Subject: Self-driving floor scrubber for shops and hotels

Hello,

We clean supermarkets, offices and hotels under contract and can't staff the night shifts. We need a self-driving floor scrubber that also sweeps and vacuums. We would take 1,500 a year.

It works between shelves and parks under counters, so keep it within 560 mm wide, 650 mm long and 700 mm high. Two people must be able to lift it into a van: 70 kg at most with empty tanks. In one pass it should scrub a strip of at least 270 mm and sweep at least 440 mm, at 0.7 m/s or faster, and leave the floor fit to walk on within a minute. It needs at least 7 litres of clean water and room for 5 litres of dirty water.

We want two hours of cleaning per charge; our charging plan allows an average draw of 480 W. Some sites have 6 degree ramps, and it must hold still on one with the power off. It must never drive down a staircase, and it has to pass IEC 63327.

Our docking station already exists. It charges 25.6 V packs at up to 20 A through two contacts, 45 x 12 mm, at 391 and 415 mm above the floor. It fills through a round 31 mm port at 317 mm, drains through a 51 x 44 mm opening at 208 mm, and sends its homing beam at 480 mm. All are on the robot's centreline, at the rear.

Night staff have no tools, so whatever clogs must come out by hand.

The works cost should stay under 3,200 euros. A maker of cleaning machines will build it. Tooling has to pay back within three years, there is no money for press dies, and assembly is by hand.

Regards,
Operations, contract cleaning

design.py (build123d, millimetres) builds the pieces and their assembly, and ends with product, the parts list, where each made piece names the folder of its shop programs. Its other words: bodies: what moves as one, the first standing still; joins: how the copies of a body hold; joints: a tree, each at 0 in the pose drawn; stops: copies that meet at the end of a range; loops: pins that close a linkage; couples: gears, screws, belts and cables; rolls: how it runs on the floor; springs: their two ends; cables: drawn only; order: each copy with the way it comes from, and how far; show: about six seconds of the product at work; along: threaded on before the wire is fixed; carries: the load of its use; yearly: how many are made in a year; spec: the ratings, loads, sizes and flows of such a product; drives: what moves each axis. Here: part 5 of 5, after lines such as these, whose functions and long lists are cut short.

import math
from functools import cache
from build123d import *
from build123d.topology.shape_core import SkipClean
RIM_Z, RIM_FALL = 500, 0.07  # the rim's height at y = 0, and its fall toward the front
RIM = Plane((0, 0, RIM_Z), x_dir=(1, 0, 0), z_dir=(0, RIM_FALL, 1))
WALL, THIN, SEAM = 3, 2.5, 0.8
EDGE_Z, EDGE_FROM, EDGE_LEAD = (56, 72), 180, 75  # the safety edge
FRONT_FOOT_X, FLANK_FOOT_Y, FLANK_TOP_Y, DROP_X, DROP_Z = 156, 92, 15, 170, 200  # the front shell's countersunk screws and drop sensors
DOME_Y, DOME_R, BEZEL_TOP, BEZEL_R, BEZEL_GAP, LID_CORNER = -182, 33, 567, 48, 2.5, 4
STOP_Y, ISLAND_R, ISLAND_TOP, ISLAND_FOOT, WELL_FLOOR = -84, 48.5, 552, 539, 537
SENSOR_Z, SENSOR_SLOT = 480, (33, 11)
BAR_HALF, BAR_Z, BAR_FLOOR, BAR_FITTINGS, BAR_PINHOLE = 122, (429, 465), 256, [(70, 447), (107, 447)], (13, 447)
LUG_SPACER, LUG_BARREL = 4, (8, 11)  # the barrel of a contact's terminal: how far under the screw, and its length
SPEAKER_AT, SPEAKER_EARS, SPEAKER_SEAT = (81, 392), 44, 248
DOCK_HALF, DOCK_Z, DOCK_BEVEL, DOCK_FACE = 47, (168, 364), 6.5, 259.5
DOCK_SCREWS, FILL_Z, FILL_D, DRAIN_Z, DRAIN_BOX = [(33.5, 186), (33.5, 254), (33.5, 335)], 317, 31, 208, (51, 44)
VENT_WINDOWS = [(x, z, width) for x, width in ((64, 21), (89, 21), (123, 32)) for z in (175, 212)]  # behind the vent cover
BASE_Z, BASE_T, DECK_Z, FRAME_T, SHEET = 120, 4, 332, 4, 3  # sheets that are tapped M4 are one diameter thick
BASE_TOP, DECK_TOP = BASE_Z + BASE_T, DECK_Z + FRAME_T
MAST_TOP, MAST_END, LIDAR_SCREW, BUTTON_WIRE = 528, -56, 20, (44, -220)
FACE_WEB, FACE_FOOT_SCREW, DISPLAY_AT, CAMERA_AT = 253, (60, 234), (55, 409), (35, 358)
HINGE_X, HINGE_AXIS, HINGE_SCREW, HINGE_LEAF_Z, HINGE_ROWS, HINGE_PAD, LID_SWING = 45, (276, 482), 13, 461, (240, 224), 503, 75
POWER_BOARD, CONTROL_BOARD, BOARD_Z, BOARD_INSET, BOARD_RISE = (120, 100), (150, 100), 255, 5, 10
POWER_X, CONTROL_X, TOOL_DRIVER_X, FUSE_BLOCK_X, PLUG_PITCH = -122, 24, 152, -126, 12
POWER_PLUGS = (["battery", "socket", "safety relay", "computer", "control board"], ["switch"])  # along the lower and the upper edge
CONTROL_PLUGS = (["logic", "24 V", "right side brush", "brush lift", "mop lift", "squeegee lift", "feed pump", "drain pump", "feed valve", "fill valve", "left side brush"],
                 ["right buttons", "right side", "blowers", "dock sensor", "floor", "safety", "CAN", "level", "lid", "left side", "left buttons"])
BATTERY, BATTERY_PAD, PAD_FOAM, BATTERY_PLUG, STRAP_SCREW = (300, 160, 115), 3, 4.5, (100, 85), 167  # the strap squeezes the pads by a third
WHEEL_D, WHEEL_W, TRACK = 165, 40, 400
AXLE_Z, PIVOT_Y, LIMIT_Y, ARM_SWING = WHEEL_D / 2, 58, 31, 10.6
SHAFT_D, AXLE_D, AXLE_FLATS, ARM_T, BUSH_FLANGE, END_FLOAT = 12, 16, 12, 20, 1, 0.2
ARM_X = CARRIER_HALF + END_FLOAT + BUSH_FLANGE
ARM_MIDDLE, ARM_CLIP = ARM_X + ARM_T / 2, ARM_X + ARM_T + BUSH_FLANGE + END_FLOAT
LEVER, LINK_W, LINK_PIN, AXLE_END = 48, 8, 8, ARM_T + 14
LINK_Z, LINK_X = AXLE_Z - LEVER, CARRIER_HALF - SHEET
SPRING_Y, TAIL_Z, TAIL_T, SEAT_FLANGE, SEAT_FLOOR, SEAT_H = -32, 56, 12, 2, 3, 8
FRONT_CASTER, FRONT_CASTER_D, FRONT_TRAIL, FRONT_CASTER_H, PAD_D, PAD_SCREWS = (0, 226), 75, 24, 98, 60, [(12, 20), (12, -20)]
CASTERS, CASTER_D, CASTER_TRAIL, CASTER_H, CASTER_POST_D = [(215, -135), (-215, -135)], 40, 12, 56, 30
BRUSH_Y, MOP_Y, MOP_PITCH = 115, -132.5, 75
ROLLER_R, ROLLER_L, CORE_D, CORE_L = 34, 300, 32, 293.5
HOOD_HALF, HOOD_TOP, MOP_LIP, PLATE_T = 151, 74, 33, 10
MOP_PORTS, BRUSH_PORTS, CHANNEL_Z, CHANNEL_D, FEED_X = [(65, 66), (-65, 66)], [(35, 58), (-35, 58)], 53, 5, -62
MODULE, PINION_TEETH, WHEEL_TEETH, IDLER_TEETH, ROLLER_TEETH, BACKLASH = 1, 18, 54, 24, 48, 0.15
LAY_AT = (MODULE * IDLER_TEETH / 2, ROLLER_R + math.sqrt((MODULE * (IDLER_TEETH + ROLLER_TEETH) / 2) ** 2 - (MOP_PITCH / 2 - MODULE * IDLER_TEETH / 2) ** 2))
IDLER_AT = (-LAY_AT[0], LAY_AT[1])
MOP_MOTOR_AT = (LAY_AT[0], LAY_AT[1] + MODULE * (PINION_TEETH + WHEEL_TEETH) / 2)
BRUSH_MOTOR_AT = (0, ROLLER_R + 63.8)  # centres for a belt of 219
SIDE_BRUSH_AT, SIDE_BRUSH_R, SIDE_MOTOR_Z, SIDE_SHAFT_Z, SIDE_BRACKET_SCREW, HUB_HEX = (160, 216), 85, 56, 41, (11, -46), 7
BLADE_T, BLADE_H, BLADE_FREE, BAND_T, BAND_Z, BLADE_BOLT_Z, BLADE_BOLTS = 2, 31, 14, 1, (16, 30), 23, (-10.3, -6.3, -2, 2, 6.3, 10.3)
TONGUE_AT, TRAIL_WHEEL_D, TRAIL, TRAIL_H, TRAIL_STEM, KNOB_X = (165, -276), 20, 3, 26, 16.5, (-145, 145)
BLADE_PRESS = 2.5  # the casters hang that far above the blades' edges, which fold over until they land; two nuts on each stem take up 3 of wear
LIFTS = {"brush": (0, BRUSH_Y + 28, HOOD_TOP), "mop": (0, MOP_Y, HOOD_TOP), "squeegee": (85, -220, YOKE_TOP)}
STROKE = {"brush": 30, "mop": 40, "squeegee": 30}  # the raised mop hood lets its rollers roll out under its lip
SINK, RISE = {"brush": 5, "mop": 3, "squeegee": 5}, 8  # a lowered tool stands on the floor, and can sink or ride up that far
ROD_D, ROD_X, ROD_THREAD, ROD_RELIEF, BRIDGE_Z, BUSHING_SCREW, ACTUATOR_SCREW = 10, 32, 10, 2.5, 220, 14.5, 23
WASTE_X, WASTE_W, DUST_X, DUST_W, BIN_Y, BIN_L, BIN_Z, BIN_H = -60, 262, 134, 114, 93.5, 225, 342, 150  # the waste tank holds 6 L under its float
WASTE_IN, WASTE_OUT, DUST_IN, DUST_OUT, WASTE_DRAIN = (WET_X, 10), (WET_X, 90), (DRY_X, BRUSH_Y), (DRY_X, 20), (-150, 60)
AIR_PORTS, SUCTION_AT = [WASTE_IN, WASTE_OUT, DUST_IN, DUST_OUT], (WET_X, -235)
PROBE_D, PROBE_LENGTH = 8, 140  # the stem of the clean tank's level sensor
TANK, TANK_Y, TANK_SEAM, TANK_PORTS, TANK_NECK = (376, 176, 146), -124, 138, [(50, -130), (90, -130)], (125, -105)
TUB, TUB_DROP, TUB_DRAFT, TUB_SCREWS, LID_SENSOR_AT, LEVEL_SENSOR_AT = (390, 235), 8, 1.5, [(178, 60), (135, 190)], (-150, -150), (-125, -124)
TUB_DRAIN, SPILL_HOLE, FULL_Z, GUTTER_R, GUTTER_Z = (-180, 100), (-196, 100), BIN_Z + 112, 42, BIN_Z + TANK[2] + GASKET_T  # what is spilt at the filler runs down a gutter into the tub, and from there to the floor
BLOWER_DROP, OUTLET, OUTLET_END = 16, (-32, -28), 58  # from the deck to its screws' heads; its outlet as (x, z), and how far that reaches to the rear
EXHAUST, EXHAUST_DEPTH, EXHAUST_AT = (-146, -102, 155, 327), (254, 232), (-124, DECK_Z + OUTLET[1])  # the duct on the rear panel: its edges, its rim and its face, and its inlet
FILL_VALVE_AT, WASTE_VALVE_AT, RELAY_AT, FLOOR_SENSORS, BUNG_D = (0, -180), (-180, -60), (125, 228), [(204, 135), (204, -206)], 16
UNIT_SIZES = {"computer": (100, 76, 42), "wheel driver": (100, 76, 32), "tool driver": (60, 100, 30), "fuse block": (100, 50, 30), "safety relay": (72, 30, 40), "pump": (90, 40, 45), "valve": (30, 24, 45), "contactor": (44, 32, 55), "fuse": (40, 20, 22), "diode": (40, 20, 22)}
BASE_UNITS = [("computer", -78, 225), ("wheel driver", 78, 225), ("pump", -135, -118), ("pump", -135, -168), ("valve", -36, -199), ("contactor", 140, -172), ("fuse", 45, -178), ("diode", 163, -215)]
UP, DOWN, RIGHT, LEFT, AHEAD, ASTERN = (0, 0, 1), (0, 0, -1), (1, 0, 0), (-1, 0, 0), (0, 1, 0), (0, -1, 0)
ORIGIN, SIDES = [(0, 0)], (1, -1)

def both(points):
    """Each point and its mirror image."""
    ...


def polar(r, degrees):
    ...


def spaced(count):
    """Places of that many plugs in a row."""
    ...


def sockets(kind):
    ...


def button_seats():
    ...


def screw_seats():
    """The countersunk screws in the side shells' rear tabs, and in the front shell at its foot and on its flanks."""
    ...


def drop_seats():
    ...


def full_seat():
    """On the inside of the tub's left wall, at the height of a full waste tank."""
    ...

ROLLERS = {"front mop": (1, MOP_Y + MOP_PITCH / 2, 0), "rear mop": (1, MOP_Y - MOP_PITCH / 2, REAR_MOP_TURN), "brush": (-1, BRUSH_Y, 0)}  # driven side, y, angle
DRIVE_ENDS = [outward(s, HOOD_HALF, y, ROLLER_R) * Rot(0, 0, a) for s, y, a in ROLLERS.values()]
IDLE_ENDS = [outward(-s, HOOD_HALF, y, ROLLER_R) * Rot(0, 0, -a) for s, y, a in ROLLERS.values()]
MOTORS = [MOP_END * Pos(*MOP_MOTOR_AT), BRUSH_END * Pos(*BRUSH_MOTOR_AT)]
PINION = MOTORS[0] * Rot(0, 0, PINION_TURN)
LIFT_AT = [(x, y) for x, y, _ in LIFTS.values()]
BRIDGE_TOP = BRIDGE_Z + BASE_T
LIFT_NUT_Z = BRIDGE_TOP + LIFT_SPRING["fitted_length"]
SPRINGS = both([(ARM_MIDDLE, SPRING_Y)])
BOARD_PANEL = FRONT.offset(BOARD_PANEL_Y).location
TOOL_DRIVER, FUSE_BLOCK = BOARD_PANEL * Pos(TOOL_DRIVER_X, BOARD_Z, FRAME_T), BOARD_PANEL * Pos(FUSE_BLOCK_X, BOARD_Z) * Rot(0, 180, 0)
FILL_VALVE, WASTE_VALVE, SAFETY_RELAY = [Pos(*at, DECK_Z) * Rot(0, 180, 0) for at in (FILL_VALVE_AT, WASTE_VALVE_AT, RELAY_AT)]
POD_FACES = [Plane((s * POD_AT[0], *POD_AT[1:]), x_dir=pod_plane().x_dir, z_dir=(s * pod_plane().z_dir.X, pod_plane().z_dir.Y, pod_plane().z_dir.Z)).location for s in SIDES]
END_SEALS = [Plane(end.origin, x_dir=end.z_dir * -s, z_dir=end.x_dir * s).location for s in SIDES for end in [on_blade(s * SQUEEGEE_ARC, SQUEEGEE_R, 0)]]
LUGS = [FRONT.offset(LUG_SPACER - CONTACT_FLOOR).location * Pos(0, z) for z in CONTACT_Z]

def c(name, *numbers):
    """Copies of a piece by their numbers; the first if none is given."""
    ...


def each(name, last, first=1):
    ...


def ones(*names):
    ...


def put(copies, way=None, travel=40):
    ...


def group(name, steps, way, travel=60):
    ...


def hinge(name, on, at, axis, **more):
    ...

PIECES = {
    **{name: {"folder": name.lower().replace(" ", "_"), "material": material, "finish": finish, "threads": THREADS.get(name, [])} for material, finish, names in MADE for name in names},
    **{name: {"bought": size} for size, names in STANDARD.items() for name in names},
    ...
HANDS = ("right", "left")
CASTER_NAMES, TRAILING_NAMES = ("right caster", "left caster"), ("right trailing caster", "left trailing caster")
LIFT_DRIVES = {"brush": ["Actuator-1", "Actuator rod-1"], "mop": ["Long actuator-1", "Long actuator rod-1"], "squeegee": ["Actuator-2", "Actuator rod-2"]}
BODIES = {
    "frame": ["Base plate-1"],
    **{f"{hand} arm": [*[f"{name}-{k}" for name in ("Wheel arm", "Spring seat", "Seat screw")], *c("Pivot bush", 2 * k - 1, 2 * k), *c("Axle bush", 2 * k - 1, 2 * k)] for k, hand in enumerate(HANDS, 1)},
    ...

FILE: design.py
JOINTS = [
    *[hinge(f"{hand} arm", "frame", (s * ARM_MIDDLE, PIVOT_Y, AXLE_Z), RIGHT, range=[-ARM_SWING, ARM_SWING]) for s, hand in zip(SIDES, HANDS)],
    *[hinge(f"{hand} stator", f"{hand} arm", (s * ARM_MIDDLE, 0, AXLE_Z), RIGHT) for s, hand in zip(SIDES, HANDS)],
    *[hinge(f"{hand} link", "frame", (s * (LINK_X - LINK_W / 2), PIVOT_Y, LINK_Z), RIGHT) for s, hand in zip(SIDES, HANDS)],
    *[hinge(f"{hand} wheel", f"{hand} stator", (s * TRACK / 2, 0, AXLE_Z), RIGHT) for s, hand in zip(SIDES, HANDS)],
    *[hinge(f"{hand} side brush", "frame", (s * SIDE_BRUSH_AT[0], SIDE_BRUSH_AT[1], SIDE_MOTOR_Z), (0, 0, s)) for s, hand in zip(SIDES, HANDS)],
    *[{"name": f"{tool} lift", "type": "slide", "on": "frame", "moves": f"{tool} lift", "at": [x, y, BASE_TOP], "axis": list(UP), "range": [0, STROKE[tool]]} for tool, (x, y, _) in LIFTS.items()],
    *[{"name": f"{tool} float", "type": "slide", "on": f"{tool} lift", "moves": f"{tool} float", "at": [x, y, BRIDGE_Z], "axis": list(UP), "range": [-SINK[tool], RISE], "after": {f"{tool} lift": SINK[tool]}, "holds_by": "load"} for tool, (x, y, _) in LIFTS.items()],
    *[hinge(name, "brush float" if name == "brush" else "mop float", (0, y, ROLLER_R), RIGHT) for name, (_, y, _) in ROLLERS.items()],
    *[hinge(name, "mop float", (HOOD_HALF + PLATE_T, MOP_Y + y, z), RIGHT) for name, (y, z) in (("compound gear", LAY_AT), ("idler", IDLER_AT), ("mop rotor", MOP_MOTOR_AT))],
    hinge("brush rotor", "brush float", (-HOOD_HALF, BRUSH_Y, BRUSH_MOTOR_AT[1]), RIGHT),
    hinge("front caster", "frame", (*FRONT_CASTER, FRONT_CASTER_H - 10), UP), hinge("front caster wheel", "front caster", (FRONT_CASTER[0], FRONT_CASTER[1] - FRONT_TRAIL, FRONT_CASTER_D / 2), RIGHT),
    *[joint for name, (x, y) in zip(CASTER_NAMES, CASTERS) for joint in (hinge(name, "frame", (x, y, CASTER_H - 6), UP), hinge(f"{name} wheel", name, (x, y - CASTER_TRAIL, CASTER_D / 2), RIGHT))],
    *[joint for name, (x, y) in zip(TRAILING_NAMES, both([TONGUE_AT])) for joint in (hinge(name, "squeegee float", (x, y, BLADE_PRESS + TRAIL_H - 3), UP), hinge(f"{name} wheel", name, (x, y - TRAIL, BLADE_PRESS + TRAIL_WHEEL_D / 2), RIGHT))],
    hinge("lid", "frame", (0, *HINGE_AXIS), LEFT, range=[0, LID_SWING], holds_by=["Hinge base-1", "Hinge arm-1"]),
    {"name": "stop button", "type": "slide", "on": "frame", "moves": "stop button", "at": [0, STOP_Y, WELL_FLOOR], "axis": list(DOWN), "range": [0, 3], "holds_by": ["Stop switch-1", "Stop cap-1"]},
]
JOINS = [
    *[[f"{bush} bush-{k}", f"Wheel arm-{(k + 1) // 2}", "press"] for bush in ("Pivot", "Axle") for k in range(1, 5)], *[[f"Travel stop-{k}", "Cross shaft-2", "press"] for k in (1, 2)],
    *[[f"Bearing outer ring-{k}", f"{plate} plate-1", "press"] for k, plate in enumerate(("Mop drive", "Mop drive", "Brush drive", "Mop idle", "Mop idle", "Brush idle"), 1)],
    *[[f"Lip seal-{k}", f"{plate} drive plate-1", "press"] for k, plate in enumerate(("Mop", "Mop", "Brush"), 1)],
    *[[f"Bearing inner ring-{k + 3 * end}", f"{('Drive', 'Idle')[end]} spindle-{k}", "press"] for end in (0, 1) for k in (1, 2, 3)],
    ["Mop sleeve-1", "Roller core-1", "glue"], ["Mop sleeve-2", "Roller core-2", "glue"], ["Bristle sleeve-1", "Roller core-3", "glue"],
    ["Gear pin-1", "Mop drive plate-1", "press"], ["Idler pin-1", "Mop drive plate-1", "press"], ["Plate pin-1", "Mop idle plate-1", "press"], ["Plate pin-2", "Brush idle plate-1", "press"],
    *[[f"Gear bush-{k}", wheel, "press"] for k, wheel in enumerate(ones("Compound gear", "Compound gear", "Idler gear"), 1)], *[[f"Drive hex-{k}", f"Side brush hub-{k}", "press"] for k in (1, 2)],
    *[[f"Side bristles-{k}", f"Side brush hub-{k}", "snap"] for k in (1, 2)],
    *[[copy, "Brush hood-1", "glue"] for copy in ones("Rear flap", "Front flap")],  # a dab at each end, against creeping along the groove
    ["Brush stub-1", "Brush hood-1", "weld"], ["Squeegee stub-1", "Squeegee yoke-1", "weld"],  # TIG, all round
    ["Port gasket-1", "Squeegee yoke-1", "glue"], *[[copy, "Squeegee body-1", "glue"] for copy in each("End seal", 2)],
    *[[f"Knob insert-{k}", "Squeegee body-1", "press"] for k in (1, 2)],  # the inserts are knurled and set hot
    *[[copy, "Base plate-1", "glue"] for copy in each("Battery pad", 2)], *[[copy, "Base plate-1", "press"] for copy in each("Duct cuff", 2) + ones("Cable bushing") + each("Round bushing", 3) + each("Floor sensor", 4)],
    *[[copy, "Board panel-1", "press"] for copy in each("Standoff", 8)],  # self-clinching
    *[[copy, "Upper deck-1", "press"] for copy in each("Port seat", 4) + each("Cable bushing", 5, 2)], ["Suction hose-1", "Duct cuff-1", "press"], ["Dust duct-1", "Duct cuff-2", "press"],
    ["Exhaust hose-1", "Duct cuff-3", "press"], ["Hose clamp-1", "Exhaust hose-1", "clamp"], ["Duct cuff-3", "Exhaust duct-1", "press"], ["Exhaust duct-1", "Rear panel-1", "glue"],
    *[[f"Drain valve-{k}", tank, "press"] for k, tank in enumerate(ones("Waste tank", "Clean tank", "Clean tank"), 1)], ["Neck seal-1", "Clean tank top-1", "press"], *[[copy, "Tub-1", "press"] for copy in ones("Full sensor", "Tub drain")],
    *[[copy, "Front shell-1", "press"] for copy in each("Drop sensor", 3)],
    *[["Rear skirt-1", copy, "snap"] for copy in each("Skirt stud", 4)],
    ["Carry strap-1", "Waste lid-1", "rests"], ["Carry strap-2", "Dust lid-1", "rests"],  # until it is raised, and its sewn ends catch under the bin's ears
    ["Clean tank top-1", "Clean tank-1", "weld"],  # hot plate
    ["Clean tank-1", "Upper deck-1", "rests"], ["Tank cap-1", "Clean tank top-1", "press"], ["Level sensor-1", "Clean tank top-1", "press"], ["Lid switch-1", "Tub-1", "glue"],
    ["Waste tank-1", "Tub-1", "rests"], ["Dust box-1", "Tub-1", "rests"], ["Strainer-1", "Waste tank-1", "press"], ["Float valve-1", "Waste tank-1", "press"], ["Dust bag-1", "Dust box-1", "press"], ["Fine filter-1", "Dust box-1", "press"],
    ["Waste gasket-1", "Waste tank-1", "rests"], ["Waste lid-1", "Waste gasket-1", "press"], ["Dust gasket-1", "Dust box-1", "rests"], ["Dust lid-1", "Dust gasket-1", "press"],
    ["Face window-1", "Front shell-1", "glue"], ["Safety edge-1", "Front skirt-1", "glue"], ["Dome-1", "Bezel-1", "glue"], ["Port bar-1", "Rear panel-1", "glue"], ["Dock sensor-1", "Rear panel-1", "glue"],
    *[[copy, "Mast-1", "press"] for copy in c("Round bushing", 4, 5)], *[[copy, "Tub-1", "press"] for copy in each("Lid opener", 2)],
    *[[copy, other, "press"] for copy in each("Peg cup", 8) for other in ones("Rear panel", "Vent cover")], *[[copy, other, "press"] for copy in each("Peg cup", 12, 9) for other in ones("Front skirt", "Brush door")],
    *[join for k, pod in enumerate(("Right pod-1", "Left pod-1"), 1) for join in ([f"Pod face-{k}", pod, "glue"], [f"Side sensor-{k}", f"Pod face-{k}", "glue"])],
]


def bearing_steps(rollers, driven, inner):
    """Bearings, spindles, and dogs or noses go into a side plate from its inner face.

    A tube through the empty seal bore backs the inner ring while the spindle is pressed in. The lip seal follows from outside, over a fitting sleeve.
    """
    first, names = (0, ("Drive spindle", "Roller dog")) if driven else (3, ("Idle spindle", "Idle nose"))
    clips = [put(c("Spindle clip", k + first + 3), tuple((DRIVE_ENDS + IDLE_ENDS)[k + first - 1].x_axis.direction * -1), 12) for k in rollers]
    bearings = [put([f"Bearing {ring} ring-{k + first}" for ring in ("outer", "inner")], inner, 20) for k in rollers]
    spindles, ends = [put(c(name, *rollers), inner) for name in names]
    seals = [put(c("Lip seal", *rollers), (-inner[0], 0, 0), 20)] if driven else []
    return [*bearings, spindles, *seals, ends, *clips]


def arm_steps(k, out):
    inner, pins = (-out[0], 0, 0), (2 * k - 1, 2 * k)
    arm = [put(c("Wheel arm", k)), *[put([f"Pivot bush-{n}", f"Axle bush-{n}"], way, 15) for n, way in zip(pins, (RIGHT, LEFT))], put(c("Spring seat", k), UP), put(c("Seat screw", k), UP)]
    return [put(c("Travel stop", k), out), *group(f"arm {k}", arm, out), put(c("Shaft clip", k), (0, 1, -1), 25), put(c("Shaft clip", 2 + k), DOWN, 40),
            put([f"Hub stator-{k}", f"Hub rotor-{k}", f"Tyre-{k}"], out, 60), put(c("Torque lever", k), inner, 20), put(c("Axle nut", k), inner, 20),
            put(c("Torque link", k), inner, 20), put(c("Link screw", *pins), inner, 25), put(c("Link nut", *pins), out, 10), put(c("Wheel spring", k), UP)]


def shell_steps(k, hand, out):
    face = tuple(POD_FACES[k - 1].z_axis.direction)
    pod = [put(ones(f"{hand} pod")), put(c("Pod face", k), face, 15), put(c("Side sensor", k), [-v for v in face], 40)]
    return [*group(f"{hand} side", [put(ones(f"{hand} shell")), *group(f"{hand} pod", pod, out), put(c("Pod screw", 2 * k - 1, 2 * k), (-out[0], 0, 0))], out, 130),
            put(c("Shell screw", 2 * k - 1, 2 * k), (-out[0], 0, 0), 20), put(c("Corner screw", k), along(screw_seats()[k - 1][0].location))]


def lid_steps(kind, k):
    return [*group(f"{kind} lid", [put(ones(f"{kind} lid")), put(ones(f"{kind} gasket"), DOWN, 15)], UP), {"put": c("Carry strap", k), "in_place": "threaded"}]


def along(place, sign=1):
    return tuple(place.z_axis.direction * sign)


MOP_STEPS = [
    put(ones("Mop drive plate")), put(ones("Gear pin", "Idler pin"), RIGHT), *bearing_steps((1, 2), True, LEFT),
    put(ones("Tool motor", "Tool rotor"), LEFT), put(each("Motor screw", 4), RIGHT), put(each("Roller gear", 2), RIGHT, 20), put(c("Spindle clip", 1), ASTERN, 12), put(c("Spindle clip", 2), ASTERN, 12),
    *group("idler", [put(ones("Idler gear")), put(c("Gear bush", 3), RIGHT, 15)], RIGHT, 20), put(ones("Motor pinion"), RIGHT, 20), put(ones("Pinion set screw"), tuple(PINION.y_axis.direction), 20),
    *group("compound gear", [put(ones("Compound gear")), put(c("Gear bush", 1), LEFT, 15), put(c("Gear bush", 2), RIGHT, 15)], RIGHT, 20), put(ones("Gear cover"), RIGHT, 20), put(each("Cover screw", 3), RIGHT),
    *group("mop hood", [put(ones("Mop hood")), put(c("Channel plug", 1), RIGHT, 15), put(c("Channel plug", 2), LEFT, 15)], LEFT, 120), put(c("Hood screw", 1, 2), RIGHT),
    *[step for k in (1, 2) for step in group(f"mop {k}", [put(c("Roller core", k)), put(c("Mop sleeve", k), LEFT, 310)], LEFT, 310)],
    *group("mop idle end", [put(ones("Mop idle plate")), put(c("Plate pin", 1), RIGHT, 20), *bearing_steps((1, 2), False, RIGHT)], LEFT), put(c("Deck knob", 1), LEFT), put(ones("Hose barb"), UP), put(c("Deck rod", 3, 4), UP),
]
BRUSH_STEPS = [
    put(ones("Brush drive plate")), *bearing_steps((3,), True, RIGHT), put(["Tool motor-2", "Tool rotor-2"], RIGHT), put(each("Motor screw", 8, 5), LEFT),
    put(ones("Motor pulley"), LEFT, 20), put(ones("Pulley set screw"), UP, 15), put(ones("Belt"), LEFT, 20), put(ones("Brush pulley"), LEFT, 20), put(c("Spindle clip", 3), AHEAD, 8), put(ones("Belt cover"), LEFT, 20), put(c("Cover screw", 4, 5), LEFT),
    *group("brush hood", [put(ones("Brush hood")), put(ones("Brush stub"), UP), put(ones("Rear flap", "Front flap"), RIGHT, 310)], RIGHT, 120), put(c("Hood screw", 3, 4), LEFT),
    *group("brush roller", [put(c("Roller core", 3)), put(ones("Bristle sleeve"), RIGHT, 310)], RIGHT, 310),
    *group("brush idle end", [put(ones("Brush idle plate")), put(c("Plate pin", 2), LEFT, 20), *bearing_steps((3,), False, LEFT)], RIGHT), put(c("Deck knob", 2), RIGHT), put(c("Deck rod", 1, 2), UP),
]
YOKE_STEPS = [put(ones("Squeegee yoke")), put(ones("Squeegee stub"), UP), put(ones("Port gasket"), DOWN, 15), put(each("Squeegee rod", 2), UP), put(each("Rod nut", 2), DOWN, 15)]
SQUEEGEE_STEPS = [
    put(ones("Squeegee body")), put(each("Knob insert", 2), UP, 15), put(ones("Rear blade"), ASTERN), put(ones("Rear band"), ASTERN), put(ones("Front blade"), AHEAD), put(ones("Front band"), AHEAD),
    *[step for k, a in enumerate(BLADE_BOLTS, 1) for step in (put(c("Blade bolt", k), (*polar(1, a - 90), 0), 50), put(c("Blade nut", k), (*polar(1, a + 90), 0), 15))],
    *[put(c("End seal", k), along(place), 15) for k, place in enumerate(END_SEALS, 1)], put(ones("Squeegee carrier"), UP), put(each("Yoke spacer", 2), UP, 20),
    *[step for k in (1, 2) for step in group(f"trailing caster {k}", [put([f"Trailing {part}-{k}" for part in ("stem", "fork", "wheel")]), put(c("Setting nut", k), UP, 20)], DOWN, 20)], put(each("Trailing nut", 2), UP, 15),
]
TOP_STEPS = [
    put(ones("Mast")), put([*ones("Lidar"), *c("Round bushing", 4, 5)], UP), put(each("Lidar screw", 2), DOWN, 15), put(ones("Bezel"), UP, 70), put(ones("Dome"), UP),
    *group("island", [put(ones("Island")), put(ones("Stop switch", "Stop cap"), UP, 50), put(ones("Stop nut"), DOWN)], UP),
    *group("strip", [put(ones("Rear strip")), *[step for k, seat in enumerate(button_seats(), 1) for step in (put(c("Push button", k), along(seat.location), 20), put(c("Panel nut", k), along(seat.location, -1), 15))]], UP, 90),
    put(each("Top screw", 9), DOWN, 20),
]
REAR_STEPS = [
    put(ones("Rear panel")), put(ones("Port bar", "Dock sensor"), AHEAD), put(ones("Power switch", "Charge socket"), ASTERN), put(c("Panel nut", 7, 8), AHEAD, 25), put(each("Charge contact", 2), ASTERN), put(each("Contact screw", 4), AHEAD, 15),
    put(each("Lug spacer", 2) + each("Peg cup", 8), AHEAD, 15), put(each("Cable lug", 2), AHEAD, 15), put(each("Lug screw", 2), AHEAD, 15),
    *group("exhaust duct", [put(ones("Exhaust duct")), put(c("Duct cuff", 3), AHEAD, 20)], AHEAD),
    put(each("Speaker", 2), AHEAD), put(each("Speaker screw", 4), AHEAD, 15), put(ones("Dock plate"), ASTERN, 50), put(each("Dock screw", 6), ASTERN), put(ones("Vent cover"), ASTERN),
]
ORDER = [
    put(ones("Base plate")), put(c("Spring seat", 3, 4), DOWN), put(c("Seat screw", 3, 4), DOWN),
    *group("running gear", [put(ones("Axle carrier")), put(each("Cross shaft", 2), RIGHT, 360), *arm_steps(1, RIGHT), *arm_steps(2, LEFT)], DOWN, 80), put(each("Carrier screw", 4), DOWN, 15),
    put(each("Caster post", 2) + ones("Caster pad"), DOWN), put(each("Caster screw", 2) + each("Pad screw", 4), UP),
    put(each("Floor sensor", 4) + each("Skirt spacer", 4), DOWN), put(each("Skirt stud", 4), DOWN, 15), put(each("Post", 4), UP), put(each("Post screw", 4), DOWN, 25),
    put(ones("Rear rail") + each("Shell block", 6) + each("Battery stop", 2), UP), put(each("Rail screw", 2) + each("Block screw", 6) + each("Battery stop screw", 4), DOWN, 20),
    put(each("Linear bushing", 6), UP), put(each("Bushing screw", 12), UP, 20), *[put(pair, UP) for pair in LIFT_DRIVES.values()], put(each("Actuator screw", 6), UP, 15), put(each("Duct cuff", 2) + ones("Cable bushing") + each("Round bushing", 3), UP),
    *group("brush deck", BRUSH_STEPS, DOWN, 160), *group("mop deck", MOP_STEPS, DOWN, 160), *group("yoke", YOKE_STEPS, DOWN, 200),
    put(each("Lift bridge", 3), UP), put(each("Bridge screw", 6), UP, 20), put(each("Float stop", 3), UP), put(each("Lift spring", 3), UP), put(each("Lift washer", 3), UP, 15), put(each("Lift nut", 3), UP, 15),
    *[step for k in (1, 2) for step in group(f"side drive {k}", [put(c("Side brush bracket", k)), put([f"Gearmotor-{k}", f"Gearmotor shaft-{k}"], UP, 80), put(c("Gearmotor screw", 2 * k - 1, 2 * k), DOWN, 15)], DOWN)], put(each("Bracket screw", 4), DOWN, 15),
    put(each("Battery pad", 2), UP), put(ones("Battery"), UP, 220), put(ones("Battery strap"), UP, 220), put(each("Strap screw", 2), UP, 15),
    put([*ones("Computer", "Wheel driver", "Valve", "Contactor", "Main fuse", "Charge diode"), *each("Pump", 2)], UP, 220), put(each("Unit screw", 16), UP, 15),
    *group("electronics", [put(ones("Board panel")), put(each("Standoff", 8), ASTERN, 15), put(ones("Power board", "Control board", "Tool driver"), AHEAD), put(each("Board screw", 8), AHEAD, 15),
                           put(ones("Board cover"), AHEAD), put(each("Board cover screw", 3) + c("Driver screw", 1, 2), AHEAD, 15), put(ones("Fuse block"), ASTERN), put(c("Driver screw", 3, 4), ASTERN, 15)], UP, 220), put(each("Board panel screw", 4), AHEAD, 20),
    put(ones("Suction hose", "Dust duct"), UP, 60),
    *group("upper deck", [put(ones("Upper deck")), put(each("Port seat", 4) + each("Coupling", 3) + each("Cable bushing", 5, 2) + c("Shell block", 7, 8), UP),
                          put([*each("Blower", 2), "Valve-2", *ones("Waste valve", "Safety relay"), *each("Coupling nut", 3)], DOWN), put(each("Blower screw", 6) + each("Valve screw", 4) + each("Relay screw", 2) + c("Block screw", 7, 8), DOWN, 25),
                          *group("exhaust", [put(ones("Exhaust hose")), put(ones("Hose clamp"), AHEAD, 15)], ASTERN, 20)], UP, 110), put(each("Post screw", 8, 5), UP, 25),
    *group("face", [put(ones("Face bracket")), put(ones("Display", "Depth camera"), AHEAD), put(each("Display screw", 4), ASTERN, 15)], UP), put(each("Face bracket screw", 2), UP, 15),
    *group("top", TOP_STEPS, UP), put(each("Mast screw", 4), ASTERN, 15),
    *shell_steps(1, "Right", RIGHT), *shell_steps(2, "Left", LEFT),
    {"group": "clean tank", "steps": [put(ones("Clean tank")), put(c("Drain valve", 2, 3), DOWN, 15), put(ones("Clean tank top"), UP), put(ones("Neck seal"), UP), put(ones("Level sensor"), UP, PROBE_LENGTH + 10), put(ones("Tank cap"), UP)]},
    {"put": ["@clean tank"], "path": [[0, 0, 10], [0, 185, 0], [0, 0, 260]]},
    *group("tub", [put(ones("Tub")), put(ones("Lid switch", "Tub drain") + each("Lid opener", 2), UP), put(ones("Full sensor"), along(full_seat().location), 20)], UP, 280), put(each("Tub screw", 4), UP, 15),
    *group("waste tank", [put(ones("Waste tank")), put(ones("Drain valve"), DOWN, 15), put(ones("Strainer", "Float valve"), UP, 70), *lid_steps("Waste", 1)], UP, 260),
    *group("dust box", [put(ones("Dust box")), put(ones("Dust bag", "Fine filter"), UP, 150), *lid_steps("Dust", 2)], UP, 260),
    *group("lid", [put(ones("Lid")), *[put([f"Hinge base-{k}", f"Hinge arm-{k}"], DOWN, 60) for k in (1, 2)], put(each("Lid screw", 8), DOWN, 20)], UP, 160), put(each("Hinge screw", 4), AHEAD),
    *group("front", [put(ones("Front shell")), put(ones("Face window"), ASTERN), *[put(c("Drop sensor", k), along(seat.location), 20) for k, seat in enumerate(drop_seats(), 1)]], (0, 1, -RIM_FALL), 330),
    put(each("Front screw", 2), AHEAD), *[put(c("Flank screw", k), along(seat.location), 20) for k, (seat, _) in enumerate(screw_seats()[2:], 1)],
    *group("rear", REAR_STEPS, ASTERN), put(each("Panel top screw", 2) + each("Panel foot screw", 2), ASTERN, 30),
    *group("front skirt", [put(ones("Front skirt")), put(ones("Safety edge"), AHEAD, 140), put(each("Peg cup", 12, 9), LEFT, 15)], DOWN, 130), put(each("Skirt screw", 6), DOWN, 45),
    *[step for k in (1, 2) for step in group(f"side brush {k}", [put(c("Side brush hub", k)), put(c("Drive hex", k), UP, 15)], DOWN)], put(each("Hub screw", 2), DOWN, 20), put(each("Side bristles", 2), DOWN),
    *[put([f"Caster {part}-{k}" for part in ("stem", "fork", "wheel")], DOWN, 70) for k in (1, 2)], put(ones("Front caster stem", "Front caster fork", "Front caster wheel"), DOWN, 110),
    # What the user takes off goes on last, from the side and the rear
    put(ones("Brush door"), RIGHT, 20), {"group": "squeegee", "steps": SQUEEGEE_STEPS}, {"put": ["@squeegee"], "path": [[0, 0, -1], [0, -120, 0]]}, {"put": each("Knob", 2), "path": [[0, 0, 12], [0, -120, 0]]}, put(ones("Rear skirt"), ASTERN, 110),
]


# ---- Wiring and plumbing
BEND, RED, BLACK, GREY, WATER = 3.5, "red rubber", "black rubber", "grey rubber", "#9fd0ea plastic"
UNIT_PLACES = {"tool driver": TOOL_DRIVER, "fuse block": FUSE_BLOCK, "safety relay": SAFETY_RELAY, **{kind: Pos(x, y, BASE_TOP) for kind, x, y in BASE_UNITS[:2]}}
FEED_PUMP, DRAIN_PUMP, FEED_VALVE, CONTACTOR, MAIN_FUSE, DIODE = [Pos(x, y, BASE_TOP) for _, x, y in BASE_UNITS[2:]]
BLOWERS = [Pos(*at, DECK_Z) for at in (WASTE_OUT, DUST_OUT)]
AXLE_ENDS = both([(ARM_X + ARM_T - AXLE_END, 0, AXLE_Z)])
FLOOR_TAILS, DROP_TAILS = [(x, y, BASE_TOP + 5) for x, y in both(FLOOR_SENSORS)], [seat.from_local_coords((0, 0, -WALL - 5)) for seat in drop_seats()]


def spot(place, x, y, z):
    return (place * Pos(x, y, z)).position


def plug(name, aside=0):
    """The mouth of that plug on the power or the control board."""
    rows = [(x, side, row) for x, plugs in ((POWER_X, POWER_PLUGS), (CONTROL_X, CONTROL_PLUGS)) for side, row in zip((-1, 1), plugs)]
    x, side, row = next(r for r in rows if name in r[2])
    return spot(BOARD_PANEL, x + spaced(len(row))[row.index(name)] + aside, BOARD_Z + side * (POWER_BOARD[1] / 2 - 9), BOARD_RISE + 5)


def socket(kind, k):
    if kind == "battery":
        return Vector(BATTERY_PLUG[0] + spaced(4)[k], -BATTERY[1] / 2 - 10, BASE_TOP + BATTERY_PAD + BATTERY_PLUG[1])
    return spot(UNIT_PLACES[kind], sockets(kind)[k], 6 - UNIT_SIZES[kind][1] / 2, 12)


def button_tail(k, side):
    return spot(button_seats()[k].location, 0, 0, -10) + Vector(5 * side, 0, 0)


def lead(d, finish, *corners, rides=()):
    """A cable along a line of corners; rides lists the points on a moving body from which it hangs in a loop."""
    points = [Vector(p) for p in corners]
    ways = [(b - a).normalized() for a, b in zip(points, points[1:])]
    run = [(points[0], ways[0])]
    for p, before, after in zip(points[1:], ways, ways[1:]):
        half = math.radians(before.get_angle(after)) / 2
        reach, inside = BEND * d * math.tan(half), (after - before).normalized() * BEND * d * (1 / math.cos(half) - 1)
        run += [(p - before * reach, before), (p + inside, (before + after).normalized()), (p + after * reach, after)]
    run.append((points[-1], ways[-1]))
    fixed = [("frame", p, way) for k, (p, way) in enumerate(run) if k == len(run) - 1 or (run[k + 1][0] - p).length > 1.5 or k == 0]
    return {"d": d, "finish": finish, "through": [[body, [round(v, 2) for v in p], [round(v, 3) for v in way]] for body, p, way in [*rides, *fixed]]}


# Rails
#   25.6 V, 40 A at the peak: battery, main fuse of 50 A, contactor and fuse block, on single cores of 6 mm2; the minus runs from the battery to the block.
#     The block feeds the wheel driver (20 A), the tool driver (15 A), each blower (15 A) and the control board (5 A) on two cores.
#   Charge, 20 A: the dock's upper contact, the ideal diode that keeps it dead, the contactor's battery stud and the main fuse; back from the block's minus to the lower contact.
#   25.6 V, 3 A: the battery's fused service outlet feeds the power board, whose relay the power switch holds in. The hand charger's socket (5 A) charges back this way through a diode.
#   12 V, 2.5 A: from the power board to the computer, which feeds lidar, display, camera and speakers on their data cables.
#   5 V, 0.5 A: made on the control board, from the relay's 25.6 V, for its logic and sensors.
# Drives
#   Hub motors: wheel driver, 2 x 15 A; phases, Hall sensors and encoder share a cable through the hollow axle.
#   Mop and brush motors: tool driver, 2 x 10 A; phases and Hall sensors share a cable. Blowers: their own drivers, each with a speed line from the control board.
#   Lifts: three bridges of 3.6 A on the control board; their screws lock themselves. Side brushes, pumps and valves: six low-side switches of 2 A there.
#     Each side brush has a resettable fuse against a stall, and the waste valve opens with the drain pump.
# Stop
#   The safety relay, fed by the power board, watches both contacts of the stop switch, the safety edge with its end resistor, and the contactor's mirror contact.
#     It drops the contactor and the wheel driver's enable, which cuts every drive and leaves the computer running.
#     It stays off until the operator resets it at the buttons, through the control board, which also reads its state.
# Inputs
#   Control board: six buttons, two analogue side sensors, the clean tank's level, the waste tank's full switch (it stops the feed), lid switch and dock sensor.
#   RS-485, in a line: four floor sensors, ahead of the tyres and behind the rear casters, and three drop sensors that see the floor 280 ahead of the front caster.
#     Lidar and depth camera slow it to 0.1 m/s near anything in its way; the safety edge is the last guard.
#   CAN: control board, computer, wheel driver, tool driver and battery, in a line.
# Water
#   Dock, fill valve, clean tank, feed pump, feed valve, mop hood; waste tank, waste valve, drain pump, dock; tub, floor.
CABLES = [
    lead(6, WATER, spot(FILL_VALVE, 0, 22, 16), (0, -85, 316), (50, -85, 316), (50, -85, 272), (50, -130, 272), (*TANK_PORTS[0], DECK_TOP - 26)),  # fill valve to clean tank
    lead(6, WATER, (*TANK_PORTS[1], DECK_TOP - 26), (90, -130, 236), (52, -102, 236), (-110, -108, 236), spot(FEED_PUMP, 25, 10, 59)),  # clean tank to feed pump
    lead(6, WATER, (-62, -165, 190), (-62, -193, 190), (-62, -193, 146), (-106, -193, 146), (-106, -193, 190), (-36, -193, 190), (-36, -247, 190), (-36, -247, 140), spot(FEED_VALVE, 0, -22, 16), rides=[("mop float", (FEED_X, MOP_Y, z), UP) for z in (HOOD_TOP + 16, BASE_TOP)]),  # feed valve to mop hood
    lead(6, WATER, spot(FEED_PUMP, 25, -10, 59), (-110, -128, 228), (-110, -195, 228), (-36, -195, 228), (-36, -151, 228), (-36, -151, 140), spot(FEED_VALVE, 0, 22, 16)),  # feed pump to feed valve
    lead(8, WATER, spot(DRAIN_PUMP, 25, -10, 59), (-110, -178, 220), (56, -178, 220), (56, -178, 276), (0, -178, 276), (0, -178, 198), (0, 38 - DOCK_FACE, DRAIN_Z - 10)),  # drain pump to dock
    lead(8, WATER, (*WASTE_DRAIN, DECK_TOP - 26), (-150, 60, 256), (-180, 4, 256), (-180, 4, 316), spot(WASTE_VALVE, 0, 22, 16)),  # waste tank to waste valve
    lead(8, WATER, spot(WASTE_VALVE, 0, -22, 16), (-180, -158, 316), (-180, -158, 234), (-110, -158, 234), spot(DRAIN_PUMP, 25, 10, 59)),  # waste valve to drain pump
    lead(8, WATER, (*TUB_DRAIN, DECK_TOP - 14), (*TUB_DRAIN, 290), (*SPILL_HOLE, 220), (*SPILL_HOLE, BASE_Z - 15)),  # tub to the floor
    lead(6, RED, socket("battery", 0), (82, -178, 212), (35, -178, 212), spot(MAIN_FUSE, -10, 0, 22)),  # battery plus to main fuse
    lead(6, RED, spot(MAIN_FUSE, 10, 0, 22), (55, -178, 174), (55, -127, 174), (55, -127, 218), (55, -172, 218), (129, -172, 218), spot(CONTACTOR, -11, 0, 55)),  # main fuse to contactor
    lead(6, RED, spot(CONTACTOR, 11, 0, 55), (151, -172, 248), (151, 85, 248), (108, 85, 248), (108, 85, 204), (168, 85, 204), (168, 156, 204), socket("fuse block", 7)),  # contactor to fuse block
    lead(6, BLACK, socket("battery", 3), (118, -117, 212), (200, -117, 212), (200, 25, 212), (156, 25, 212), (156, 25, 168), (156, 156, 168), socket("fuse block", 6)),  # battery minus to fuse block
    lead(6, BLACK, spot(LUGS[0], 0, -LUG_BARREL[0], LUG_BARREL[1]), (0, -215, 383), (60, -215, 383), (60, -215, 308), (60, 85, 308), (60, 85, 200), (132, 85, 200), (132, 156, 200), socket("fuse block", 4)),  # lower dock contact to the minus
    lead(6, RED, spot(LUGS[1], 0, -LUG_BARREL[0], LUG_BARREL[1]), (0, -215, 407), (0, -215, 344), (54, -215, 344), (54, -215, 300), (173, -215, 300), spot(DIODE, 10, 0, 22)),  # upper dock contact to the diode
    lead(6, RED, spot(DIODE, -10, 0, 22), (153, -215, 206), (129, -178, 206), spot(CONTACTOR, -11, -6, 53)),  # diode to the battery side of the contactor
    lead(6, BLACK, (84, 54, 110), (84, 102, 110), (4, 102, 110), (4, 102, 180), (48, 102, 180), (48, 102, 136), socket("wheel driver", 1), rides=[("right stator", AXLE_ENDS[0], LEFT)]),  # right hub motor
    lead(6, BLACK, (-84, 54, 110), (-84, 89, 110), (-128, 89, 110), (-128, 45, 110), (-46, 45, 110), (-46, 102, 110), (-2, 102, 110), (-2, 102, 186), (60, 102, 186), (60, 102, 136), socket("wheel driver", 2), rides=[("left stator", AXLE_ENDS[1], RIGHT)]),  # left hub motor
    lead(6, RED, socket("fuse block", 2), (108, 156, 192), (152, 156, 192), (152, 156, 136), (84, 156, 136), socket("wheel driver", 4)),  # wheel driver supply
    lead(6, BLACK, (-95, 115, 172), (-176, 115, 172), (-176, 184, 172), socket("tool driver", 4), rides=[("brush float", spot(MOTORS[1], 0, 21, -94), UP)]),  # brush motor
    lead(6, BLACK, (100, -120, 194), (162, -120, 194), (162, -40, 172), (162, 229, 172), (-164, 229, 172), (-164, 184, 172), socket("tool driver", 3), rides=[("mop float", spot(MOTORS[0], 0, 21, -94), UP)]),  # mop motor
    lead(6, RED, socket("fuse block", 1), (96, 156, 170), (46, 156, 170), (46, 113, 170), (-18, 113, 170), (-18, 184, 170), (-152, 184, 170), socket("tool driver", 2)),  # tool driver supply
    lead(6, RED, socket("fuse block", 5), (144, 156, 204), (144, 87, 204), (144, 87, 267), (188, 87, 267), (188, 20, 267), spot(BLOWERS[1], 28, 0, -65)),  # dust blower
    lead(6, RED, socket("fuse block", 0), (84, 156, 204), (84, 90, 204), (84, 90, 267), spot(BLOWERS[0], 28, 0, -65)),  # water blower
    lead(5, RED, socket("battery", 2), (106, -123, 212), (206, -123, 212), (206, 93, 212), (146, 93, 212), (146, 93, 174), (146, 183, 174), plug("battery")),  # service plug to power board
    lead(4, RED, socket("fuse block", 3), (120, 156, 204), (150, 156, 204), (150, 129, 204), (150, 129, 176), (116, 129, 176), (116, 183, 176), (24, 183, 176), plug("24 V")),  # control board supply
    lead(3, RED, plug("control board"), (98, 183, 190), (36, 183, 190), plug("logic")),  # logic supply
    lead(4, RED, plug("computer"), (110, 183, 176), (110, 225, 176), (-36, 225, 176), (-36, 169, 176), (-36, 169, 136), socket("computer", 7)),  # 12 V

    lead(4, GREY, (0, DOME_Y, MAST_TOP), (0, -182, 492), (0, -217, 492), (-44, -217, 492), (-44, -217, 284), (-44, 163, 284), (-120, 163, 284), (-120, 163, 136), socket("computer", 0)),  # lidar
    lead(4, RED, (BAR_FITTINGS[1][0], 18 - BAR_FLOOR, BAR_FITTINGS[1][1]), (107, -215, 447), (66, -215, 447), (66, -215, 312), (66, -85, 312), (66, -85, 166), (162, -85, 166), (162, 183, 166), (134, 183, 166), plug("socket")),  # charge socket
    lead(3, BLACK, (BAR_FITTINGS[0][0], 18 - BAR_FLOOR, BAR_FITTINGS[0][1]), (70, -219, 447), (70, -219, 326), (70, 183, 326), (128, 183, 326), plug("switch")),  # power switch
    lead(3, BLACK, (0, STOP_Y, WELL_FLOOR - 28), (0, -84, 492), (50, -84, 492), (50, -219, 492), (74, -219, 492), (74, -219, 326), (74, 159, 326), (131, 159, 326), (131, 180, 326), (131, 204, 320), socket("safety relay", 2)),  # stop switch
    lead(3, BLACK, spot(CONTACTOR, 0, -16, 26), (140, -205, 150), (140, -205, 186), (166, -205, 186), (166, -205, 162), (166, 194, 162), (196, 194, 162), (196, 194, 320), (155, 194, 320), socket("safety relay", 0)),  # contactor coil and mirror contact
    lead(3, RED, plug("safety relay"), (122, 183, 162), (200, 183, 162), (200, 183, 320), (119, 183, 320), socket("safety relay", 3)),  # safety relay supply
    lead(2, GREY, plug("safety"), (-24, 183, 320), (-24, 200, 320), (107, 200, 320), socket("safety relay", 4)),  # safety relay state and reset
    lead(2, GREY, socket("wheel driver", 5), (96, 176, 136), (96, 176, 168), (196, 176, 168), (196, 198, 168), (196, 198, 320), (95, 198, 320), socket("safety relay", 5)),  # wheel driver enable
    lead(4, GREY, (0, FACE_WEB, DISPLAY_AT[1]), (0, 233, 409), (-108, 233, 409), (-108, 233, 176), (-108, 169, 176), (-108, 169, 136), socket("computer", 1)),  # display
    lead(4, GREY, (0, FACE_WEB, CAMERA_AT[1]), (0, 233, 358), (-96, 233, 358), (-96, 233, 176), (-96, 169, 176), (-96, 169, 136), socket("computer", 2)),  # depth camera
    lead(3, BLACK, (*SIDE_BRUSH_AT, SIDE_MOTOR_Z + 71), (160, 216, 158), (160, 183, 158), (12, 183, 158), plug("right side brush")),  # right side brush
    lead(3, BLACK, (-SIDE_BRUSH_AT[0], SIDE_BRUSH_AT[1], SIDE_MOTOR_Z + 71), (-160, 216, 172), (-84, 216, 172), (-84, 183, 172), plug("left side brush")),  # left side brush
    lead(3, BLACK, (LIFT_AT[0][0], LIFT_AT[0][1] + 18, BASE_TOP + 30), (0, 183, 154), plug("brush lift")),  # brush lift
    lead(3, BLACK, (LIFT_AT[1][0], LIFT_AT[1][1] + 18, BASE_TOP + 30), (0, -83, 154), (158, -83, 154), (158, 183, 154), (-12, 183, 154), plug("mop lift")),  # mop lift
    lead(3, BLACK, (LIFT_AT[2][0], LIFT_AT[2][1] + 18, BASE_TOP + 30), (85, -167, 154), (85, -167, 190), (166, -167, 190), (166, -167, 166), (166, 227, 166), (-24, 227, 166), (-24, 183, 166), plug("squeegee lift")),  # squeegee lift
    lead(3, BLACK, spot(FEED_PUMP, -30, 0, 42.5), (-165, -118, 200), (-165, 83, 200), (-60, 83, 200), (-60, 83, 176), (-60, 183, 176), (-36, 183, 176), plug("feed pump")),  # feed pump
    lead(3, BLACK, spot(DRAIN_PUMP, -30, 0, 42.5), (-165, -168, 204), (-165, 83, 204), (-48, 83, 204), (-48, 83, 176), (-48, 183, 176), plug("drain pump")),  # drain pump
    lead(3, BLACK, spot(WASTE_VALVE, 0, 0, 45), (-180, -60, 212), (-180, -168, 212), spot(DRAIN_PUMP, -45, 0, 40)),  # waste valve
    lead(3, BLACK, spot(FEED_VALVE, 0, 0, 45), (-36, -199, 328), (-36, 213, 328), (-60, 213, 328), (-60, 213, 190), (-60, 183, 190), plug("feed valve")),  # feed valve
    lead(3, BLACK, spot(FILL_VALVE, 0, 0, 45), (0, -180, 260), (-48, -180, 260), (-48, -180, 284), (-48, 159, 284), (-72, 159, 284), (-72, 159, 176), (-72, 183, 176), plug("fill valve")),  # fill valve
    lead(3, GREY, plug("CAN"), (-36, 183, 324), (-36, 159, 324), (-36, 159, 136), (-60, 159, 136), socket("computer", 5)),  # CAN, control board to computer
    lead(3, GREY, socket("computer", 6), (-48, 171, 136), (36, 171, 136), socket("wheel driver", 0)),  # CAN, computer to wheel driver
    lead(3, GREY, socket("wheel driver", 3), (72, 171, 136), (72, 171, 180), (72, 221, 180), (-128, 221, 180), (-128, 184, 180), socket("tool driver", 0)),  # CAN, wheel driver to tool driver
    lead(3, GREY, socket("tool driver", 1), (-140, 184, 176), (-140, 109, 176), (-140, 109, 248), (-140, -15, 248), (94, -15, 248), (94, -107, 248), (94, -107, 212), socket("battery", 1)),  # CAN, tool driver to battery
    lead(2, GREY, plug("blowers"), (12, 183, 324), (12, 95, 324), (12, 95, 267), (111, 95, 267), spot(BLOWERS[1], 0, 28, -65)),  # speed line to the dust blower
    lead(2, GREY, spot(BLOWERS[1], -28, 0, -65), (-84, 20, 267), spot(BLOWERS[0], 0, -28, -65)),  # speed line to the water blower
    lead(4, GREY, (SPEAKER_AT[0], 14 - SPEAKER_SEAT, SPEAKER_AT[1]), (81, -215, 392), (110, -215, 392), (110, -215, 452), (-6, -215, 452), (-6, -215, 280), (-44, -215, 280), (-44, 155, 280), (-72, 155, 280), (-72, 155, 136), socket("computer", 4)),  # right speaker
    lead(4, GREY, (-SPEAKER_AT[0], 14 - SPEAKER_SEAT, SPEAKER_AT[1]), (-81, -215, 392), (-52, -215, 392), (-52, -215, 280), (-52, 155, 280), (-52, 155, 136), (-84, 155, 136), socket("computer", 3)),  # left speaker
    lead(2, GREY, (0, -252, SENSOR_Z), (0, -215, 480), (-16, -215, 480), (-16, -215, 326), (-32, -215, 326), (-32, 183, 326), (0, 183, 326), plug("dock sensor")),  # dock sensor
    lead(2, GREY, button_tail(0, -1), (*BUTTON_WIRE, 537), (44, -220, 304), (44, -203, 304), (44, -203, 328), (68, -203, 328), (68, 183, 328), (36, 183, 328), plug("right buttons")),  # right buttons
    lead(2, GREY, button_tail(1, 1), (-BUTTON_WIRE[0], BUTTON_WIRE[1], 537), (-44, -220, 496), (-4, -220, 496), (-4, -220, 324), (-30, -220, 324), (-30, 161, 324), (-84, 161, 324), (-84, 183, 324), plug("left buttons")),  # left buttons
    lead(2, GREY, spot(POD_FACES[0], -12, 0, -6), (190, -174, 420), (190, -174, 388), (190, -217, 388), (78, -217, 388), (78, -217, 326), (78, 155, 326), (78, 155, 308), (24, 155, 308), (24, 155, 324), (24, 183, 324), plug("right side")),  # right side sensor
    lead(2, GREY, spot(POD_FACES[1], -12, 0, -6), (-202, -174, 420), (-202, 219, 420), (-106, 219, 420), (-106, 237, 420), (-106, 237, 316), (-72, 237, 316), (-72, 183, 316), plug("left side")),  # left side sensor
    lead(2, GREY, (LEVEL_SENSOR_AT[0] - 11, LEVEL_SENSOR_AT[1], BIN_Z + TANK[2] + 4), (-202, -124, 492), (-202, -124, 422), (-202, 219, 422), (-104, 219, 422), (-104, 239, 422), (-104, 239, 316), (-48, 239, 316), (-48, 183, 316), plug("level")),  # level sensor
    lead(3, GREY, spot(full_seat().location, 0, 0, -THIN - 5), (-217, BIN_Y, FULL_Z), (-217, BIN_Y, 426), (-203, 218, 426), (-100, 218, 426), (-100, 239.5, 426), (-100, 239.5, 320), (-45, 239.5, 320), (-45, 183, 320), plug("level", -3)),  # waste tank full, three cores
    lead(4, GREY, spot(RIM.location, LID_SENSOR_AT[0] - 10, LID_SENSOR_AT[1], 4 - TUB_DROP), (-198, -150, 507), (-198, -150, 476), (-198, -215, 476), (-48, -215, 476), (-48, -215, 288), (-48, 39, 288), (-48, 39, 328), (-106, 39, 328), (-106, 183, 328), (-60, 183, 328), plug("lid")),  # lid switch
    lead(2, GREY, plug("floor"), (-12, 183, 318), (-12, 216, 318), (-12, 216, 186), (160, 240, 186), (217, 180, 186), (217, 135, 186), (204, 135, 160), FLOOR_TAILS[0]),  # to the right front floor sensor
    lead(2, GREY, FLOOR_TAILS[0], (204, 135, 194), (220, 110, 194), (220, -206, 194), (204, -206, 194), FLOOR_TAILS[2]),  # on to the right rear one
    lead(2, GREY, FLOOR_TAILS[2], (204, -206, 204), (170, -200, 204), (-170, -200, 204), (-204, -206, 204), FLOOR_TAILS[3]),  # on to the left rear one
    lead(2, GREY, FLOOR_TAILS[3], (-204, -206, 194), (-220, -206, 194), (-220, 110, 194), (-204, 135, 194), FLOOR_TAILS[1]),  # on to the left front one
    lead(2, GREY, FLOOR_TAILS[1], (-204, 135, 160), (-217, 135, 186), (-217, 180, 186), (-180, 215, DROP_Z), DROP_TAILS[2]),  # on to the left drop sensor
    lead(2, GREY, DROP_TAILS[2], (-155, 238, DROP_Z), (-20, 258, DROP_Z), DROP_TAILS[1]),  # on to the middle one
    lead(2, GREY, DROP_TAILS[1], (20, 258, DROP_Z), (155, 238, DROP_Z), DROP_TAILS[0]),  # on to the right one
    lead(2, GREY, (EDGE_LEAD, 293, sum(EDGE_Z) / 2), (EDGE_LEAD, 266, 64), (EDGE_LEAD, 266, 108), (0, 266, 108), (0, 266, 320), (0, 194, 320), (143, 194, 320), socket("safety relay", 1)),  # safety edge
    lead(6, WATER, (0, 34 - DOCK_FACE, FILL_Z), spot(FILL_VALVE, 0, -22, 16)),  # dock to fill valve
    *[lead(2, GREY, button_tail(k, (-1) ** k), button_tail(k + 2, -(-1) ** k)) for k in range(4)],  # from button to button
]
SPIN = 360
product = {
    "name": "Autonomous floor scrubber and vacuum",
    "yearly": 1500,
    "pieces": PIECES,
    "bodies": BODIES,
    "joins": JOINS,
    "joints": JOINTS,
    "stops": [{"joint": f"{hand} arm", "at": at, "between": [f"Wheel arm-{k}", f"Travel stop-{k}"]} for k, hand in enumerate(HANDS, 1) for at in (-ARM_SWING, ARM_SWING)]
    + [{"joint": f"{tool} float", "at": at, "between": pair} for k, tool in enumerate(LIFTS, 1) for at, pair in ((-SINK[tool], [f"Lift bridge-{k}", LIFT_DRIVES[tool][1]]), (RISE, [f"Float stop-{k}", f"Lift washer-{k}"]))]
    + [{"joint": "lid", "at": 0, "between": ["Lid-1", "Lid opener-1"]}],
    "springs": [{"copy": f"Wheel spring-{k}", "from": ["frame", [x, y, BASE_Z - SEAT_FLANGE]], "to": [f"{hand} arm", [x, y, TAIL_Z + SEAT_FLANGE]]} for k, (hand, (x, y)) in enumerate(zip(HANDS, SPRINGS), 1)]
    + [{"copy": f"Lift spring-{k}", "from": [f"{tool} lift", [x, y, LIFT_NUT_Z]], "to": [f"{tool} float", [x, y, BRIDGE_TOP]]} for k, (tool, (x, y, _)) in enumerate(LIFTS.items(), 1)],
    "loops": [{"between": [f"{hand} link", f"{hand} stator"], "at": [s * (LINK_X - LINK_W / 2), 0, LINK_Z], "axis": list(RIGHT)} for s, hand in zip(SIDES, HANDS)],
    "couples": [
        {"follows": "compound gear", "drive": "front mop", "ratio": -ROLLER_TEETH / IDLER_TEETH, "between": ["Compound gear-1", "Roller gear-1"]},
        {"follows": "mop rotor", "drive": "compound gear", "ratio": -WHEEL_TEETH / PINION_TEETH, "between": ["Motor pinion-1", "Compound gear-1"]},
        {"follows": "idler", "drive": "compound gear", "ratio": -1, "between": ["Idler gear-1", "Compound gear-1"]},
        {"follows": "rear mop", "drive": "idler", "ratio": -IDLER_TEETH / ROLLER_TEETH, "between": ["Roller gear-2", "Idler gear-1"]},
        {"follows": "brush rotor", "drive": "brush", "between": ["Motor pulley-1", "Brush pulley-1"], "belt": "Belt-1"},
    ],
    "drives": [
        *[{"joint": f"{hand} wheel", "by": [f"Hub stator-{k}", f"Hub rotor-{k}"], "rated": 4, "peak": 12, "speed": 560, "brake": True} for k, hand in enumerate(HANDS, 1)],
        *[{"joint": f"{hand} side brush", "by": [f"Gearmotor-{k}", f"Gearmotor shaft-{k}"], "rated": 0.4, "peak": 1.2, "speed": 900} for k, hand in enumerate(HANDS, 1)],
        *[{"joint": f"{tool} lift", "by": pair, "rated": 200, "peak": 300, "speed": 10, "brake": True} for tool, pair in LIFT_DRIVES.items()],
        {"joint": "front mop", "by": ["Tool motor-1", "Tool rotor-1"], "rated": 1.7, "peak": 3.3, "speed": 3000},  # both rollers together
        {"joint": "brush", "by": ["Tool motor-2", "Tool rotor-2"], "rated": 0.57, "peak": 1.1, "speed": 9000},
    ],
    "rolls": {"along": list(AHEAD), "wheels": [*[[f"{hand} wheel", f"Tyre-{k}"] for k, hand in enumerate(HANDS, 1)], ["front caster wheel", "Front caster wheel-1"], *[[f"{name} wheel", f"Caster wheel-{k}"] for k, name in enumerate(CASTER_NAMES, 1)]]},
    "cables": CABLES,
    "order": ORDER,
    "show": [
        {"move": {**{f"{tool} lift": STROKE[tool] for tool in LIFTS}, **{f"{tool} float": -SINK[tool] for tool in LIFTS}, "roll": 150}, "seconds": 1},
        {"move": {f"{tool} {joint}": 0 for tool in LIFTS for joint in ("lift", "float")}, "seconds": 1},
        {"move": {"roll": 700, "brush": -6 * SPIN, "front mop": -3 * SPIN, "right side brush": 2 * SPIN, "left side brush": 2 * SPIN, "right trailing caster wheel": -8 * SPIN, "left trailing caster wheel": -8 * SPIN}, "seconds": 2.5, "steady": True},
        {"move": {"lid": LID_SWING}, "seconds": 1.2},
        {"move": {"lid": 0}, "seconds": 0.8},
    ],
    "carries": [{"on": ["Clean tank-1"], "newtons": 80}, {"on": ["Waste tank-1"], "newtons": 65}],
    "spec": {"size": [500, 580, 600], "grams": 53800, "volts": 25.6, "watts": 480, "run_hours": 2,
             "flows": [{"of": "air", "in": [SUCTION_AT[0], SUCTION_AT[1] - 3, BLADE_FREE], "out": [EXHAUST_AT[0], 8 - EXHAUST_DEPTH[0], VENT_WINDOWS[-1][1]], "bore": 8},  # between the bars of the port's cross
                       {"of": "air", "in": [*DUST_IN, HOOD_TOP + 5], "out": [DUST_OUT[0] + OUTLET[0], DUST_OUT[1] - OUTLET_END + 4, DECK_Z + OUTLET[1]], "bore": 20}]},
}
